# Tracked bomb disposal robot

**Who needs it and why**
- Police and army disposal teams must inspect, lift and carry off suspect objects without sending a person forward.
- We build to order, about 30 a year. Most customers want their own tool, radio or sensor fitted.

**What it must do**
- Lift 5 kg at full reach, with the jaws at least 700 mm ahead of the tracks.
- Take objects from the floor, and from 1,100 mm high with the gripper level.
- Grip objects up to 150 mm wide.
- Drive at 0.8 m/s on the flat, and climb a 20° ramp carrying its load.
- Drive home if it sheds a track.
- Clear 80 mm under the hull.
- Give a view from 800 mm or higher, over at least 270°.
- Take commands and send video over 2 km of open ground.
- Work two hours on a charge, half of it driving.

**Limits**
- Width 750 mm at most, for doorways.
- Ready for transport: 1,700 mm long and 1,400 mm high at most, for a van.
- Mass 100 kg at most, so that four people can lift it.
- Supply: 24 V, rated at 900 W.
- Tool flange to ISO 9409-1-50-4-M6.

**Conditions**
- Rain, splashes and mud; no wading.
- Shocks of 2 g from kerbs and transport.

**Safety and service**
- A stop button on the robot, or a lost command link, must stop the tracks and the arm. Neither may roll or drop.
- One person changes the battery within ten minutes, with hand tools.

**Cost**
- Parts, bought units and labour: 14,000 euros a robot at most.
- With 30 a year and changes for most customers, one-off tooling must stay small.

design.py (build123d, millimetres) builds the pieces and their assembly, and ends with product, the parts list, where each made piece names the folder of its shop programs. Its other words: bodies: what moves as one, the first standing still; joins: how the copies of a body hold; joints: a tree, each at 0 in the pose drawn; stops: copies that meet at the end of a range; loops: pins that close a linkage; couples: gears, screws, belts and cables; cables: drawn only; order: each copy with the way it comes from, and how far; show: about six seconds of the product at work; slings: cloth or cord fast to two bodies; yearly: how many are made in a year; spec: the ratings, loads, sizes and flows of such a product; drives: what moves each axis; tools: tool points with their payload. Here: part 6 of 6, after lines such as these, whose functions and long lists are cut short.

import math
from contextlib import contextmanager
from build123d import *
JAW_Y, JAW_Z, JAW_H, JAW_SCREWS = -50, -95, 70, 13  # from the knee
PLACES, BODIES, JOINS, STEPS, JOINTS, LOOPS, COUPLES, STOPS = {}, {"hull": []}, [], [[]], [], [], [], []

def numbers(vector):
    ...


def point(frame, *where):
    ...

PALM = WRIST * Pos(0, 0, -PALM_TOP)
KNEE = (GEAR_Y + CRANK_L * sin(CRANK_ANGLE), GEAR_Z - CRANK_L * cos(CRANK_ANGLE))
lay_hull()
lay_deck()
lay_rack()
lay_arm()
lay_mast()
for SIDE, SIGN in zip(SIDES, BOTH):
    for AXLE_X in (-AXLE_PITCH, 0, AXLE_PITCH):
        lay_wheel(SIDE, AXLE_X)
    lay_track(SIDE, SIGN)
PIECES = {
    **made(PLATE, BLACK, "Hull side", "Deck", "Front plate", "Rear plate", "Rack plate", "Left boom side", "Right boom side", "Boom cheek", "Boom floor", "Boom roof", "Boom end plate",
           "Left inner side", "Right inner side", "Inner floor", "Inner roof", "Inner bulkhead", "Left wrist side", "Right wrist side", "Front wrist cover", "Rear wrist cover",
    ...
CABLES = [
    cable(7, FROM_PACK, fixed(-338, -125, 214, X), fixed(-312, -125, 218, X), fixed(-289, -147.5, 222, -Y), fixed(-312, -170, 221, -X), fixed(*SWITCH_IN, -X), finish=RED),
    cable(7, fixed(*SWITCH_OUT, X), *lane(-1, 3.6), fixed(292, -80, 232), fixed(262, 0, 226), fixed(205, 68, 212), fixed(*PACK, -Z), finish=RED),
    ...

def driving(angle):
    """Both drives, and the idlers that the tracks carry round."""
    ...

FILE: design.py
product = {
    "name": "Tracked bomb disposal robot",
    "yearly": 30,
    "pieces": PIECES,
    "bodies": BODIES,
    "joins": JOINS,
    "joints": JOINTS,
    "loops": LOOPS,
    "couples": COUPLES,
    "stops": STOPS,
    "slings": [["Cable chain-1", "boom", "inner boom"]],
    "drives": [  # the screw actuators and worm gears have no brake but lock themselves
        {"joint": "left drive", "by": ["Drive motor-1", "Drive motor shaft-1"], "rated": 40, "peak": 70, "speed": 408, "brake": True},
        {"joint": "right drive", "by": ["Drive motor-2", "Drive motor shaft-2"], "rated": 40, "peak": 70, "speed": 408, "brake": True},
        {"joint": "shoulder", "by": ["Lift actuator-1", "Lift rod-1"], "rated": 500, "peak": 500, "speed": 3, "brake": True},  # two actuators act together, 1500 N each on a lever of 170 or more; one is named
        {"joint": "telescope", "by": ["Telescope actuator-1", "Telescope rod-1"], "rated": 500, "peak": 500, "speed": 15, "brake": True},
        {"joint": "wrist pitch", "by": ["Pitch motor-1", "Pitch motor output-1"], "rated": 52, "peak": 80, "speed": 10, "brake": True},
        {"joint": "wrist roll", "by": ["Roll motor-1", "Roll motor shaft-1"], "rated": 10, "peak": 15, "speed": 30, "brake": True},
        {"joint": "grip", "by": ["Grip motor-1", "Grip motor shaft-1"], "rated": 30, "peak": 40, "speed": 15, "brake": True},
        {"joint": "camera pan", "by": ["Pan motor-1", "Pan motor shaft-1"], "rated": 2, "peak": 3, "speed": 20, "brake": False},
        {"joint": "camera tilt", "by": ["Tilt servo-1", "Tilt servo horns-1"], "rated": 2, "peak": 3.2, "speed": 20, "brake": False},
    ],
    "tools": [{"on": "Palm roof-1", "at": numbers(point(PALM, 0, 0, KNEE[1] + JAW_Z)), "payload_kg": 5}],
    "cables": CABLES,
    "order": STEPS[0],
    "show": [
        {"move": {**driving(180), "camera pan": -25, "camera tilt": -12, "grip": 14}, "seconds": 1.2},
        {"move": {"shoulder": -1.5, "telescope": 100, "wrist pitch": -3, "camera pan": -8, "camera tilt": -20}, "seconds": 1},
        {"move": {"grip": -25}, "seconds": 0.7},
        {"move": {"shoulder": 40, "wrist pitch": 25, "camera tilt": 30}, "seconds": 1.4},
        {"move": {"telescope": -140, "wrist roll": 90, "wrist pitch": 60}, "seconds": 1.2},
        {"move": {**driving(-180), "camera pan": 60, "shoulder": 25}, "seconds": 1.2},
    ],
    "spec": {"grams": 75000, "volts": 24, "watts": 900},
}
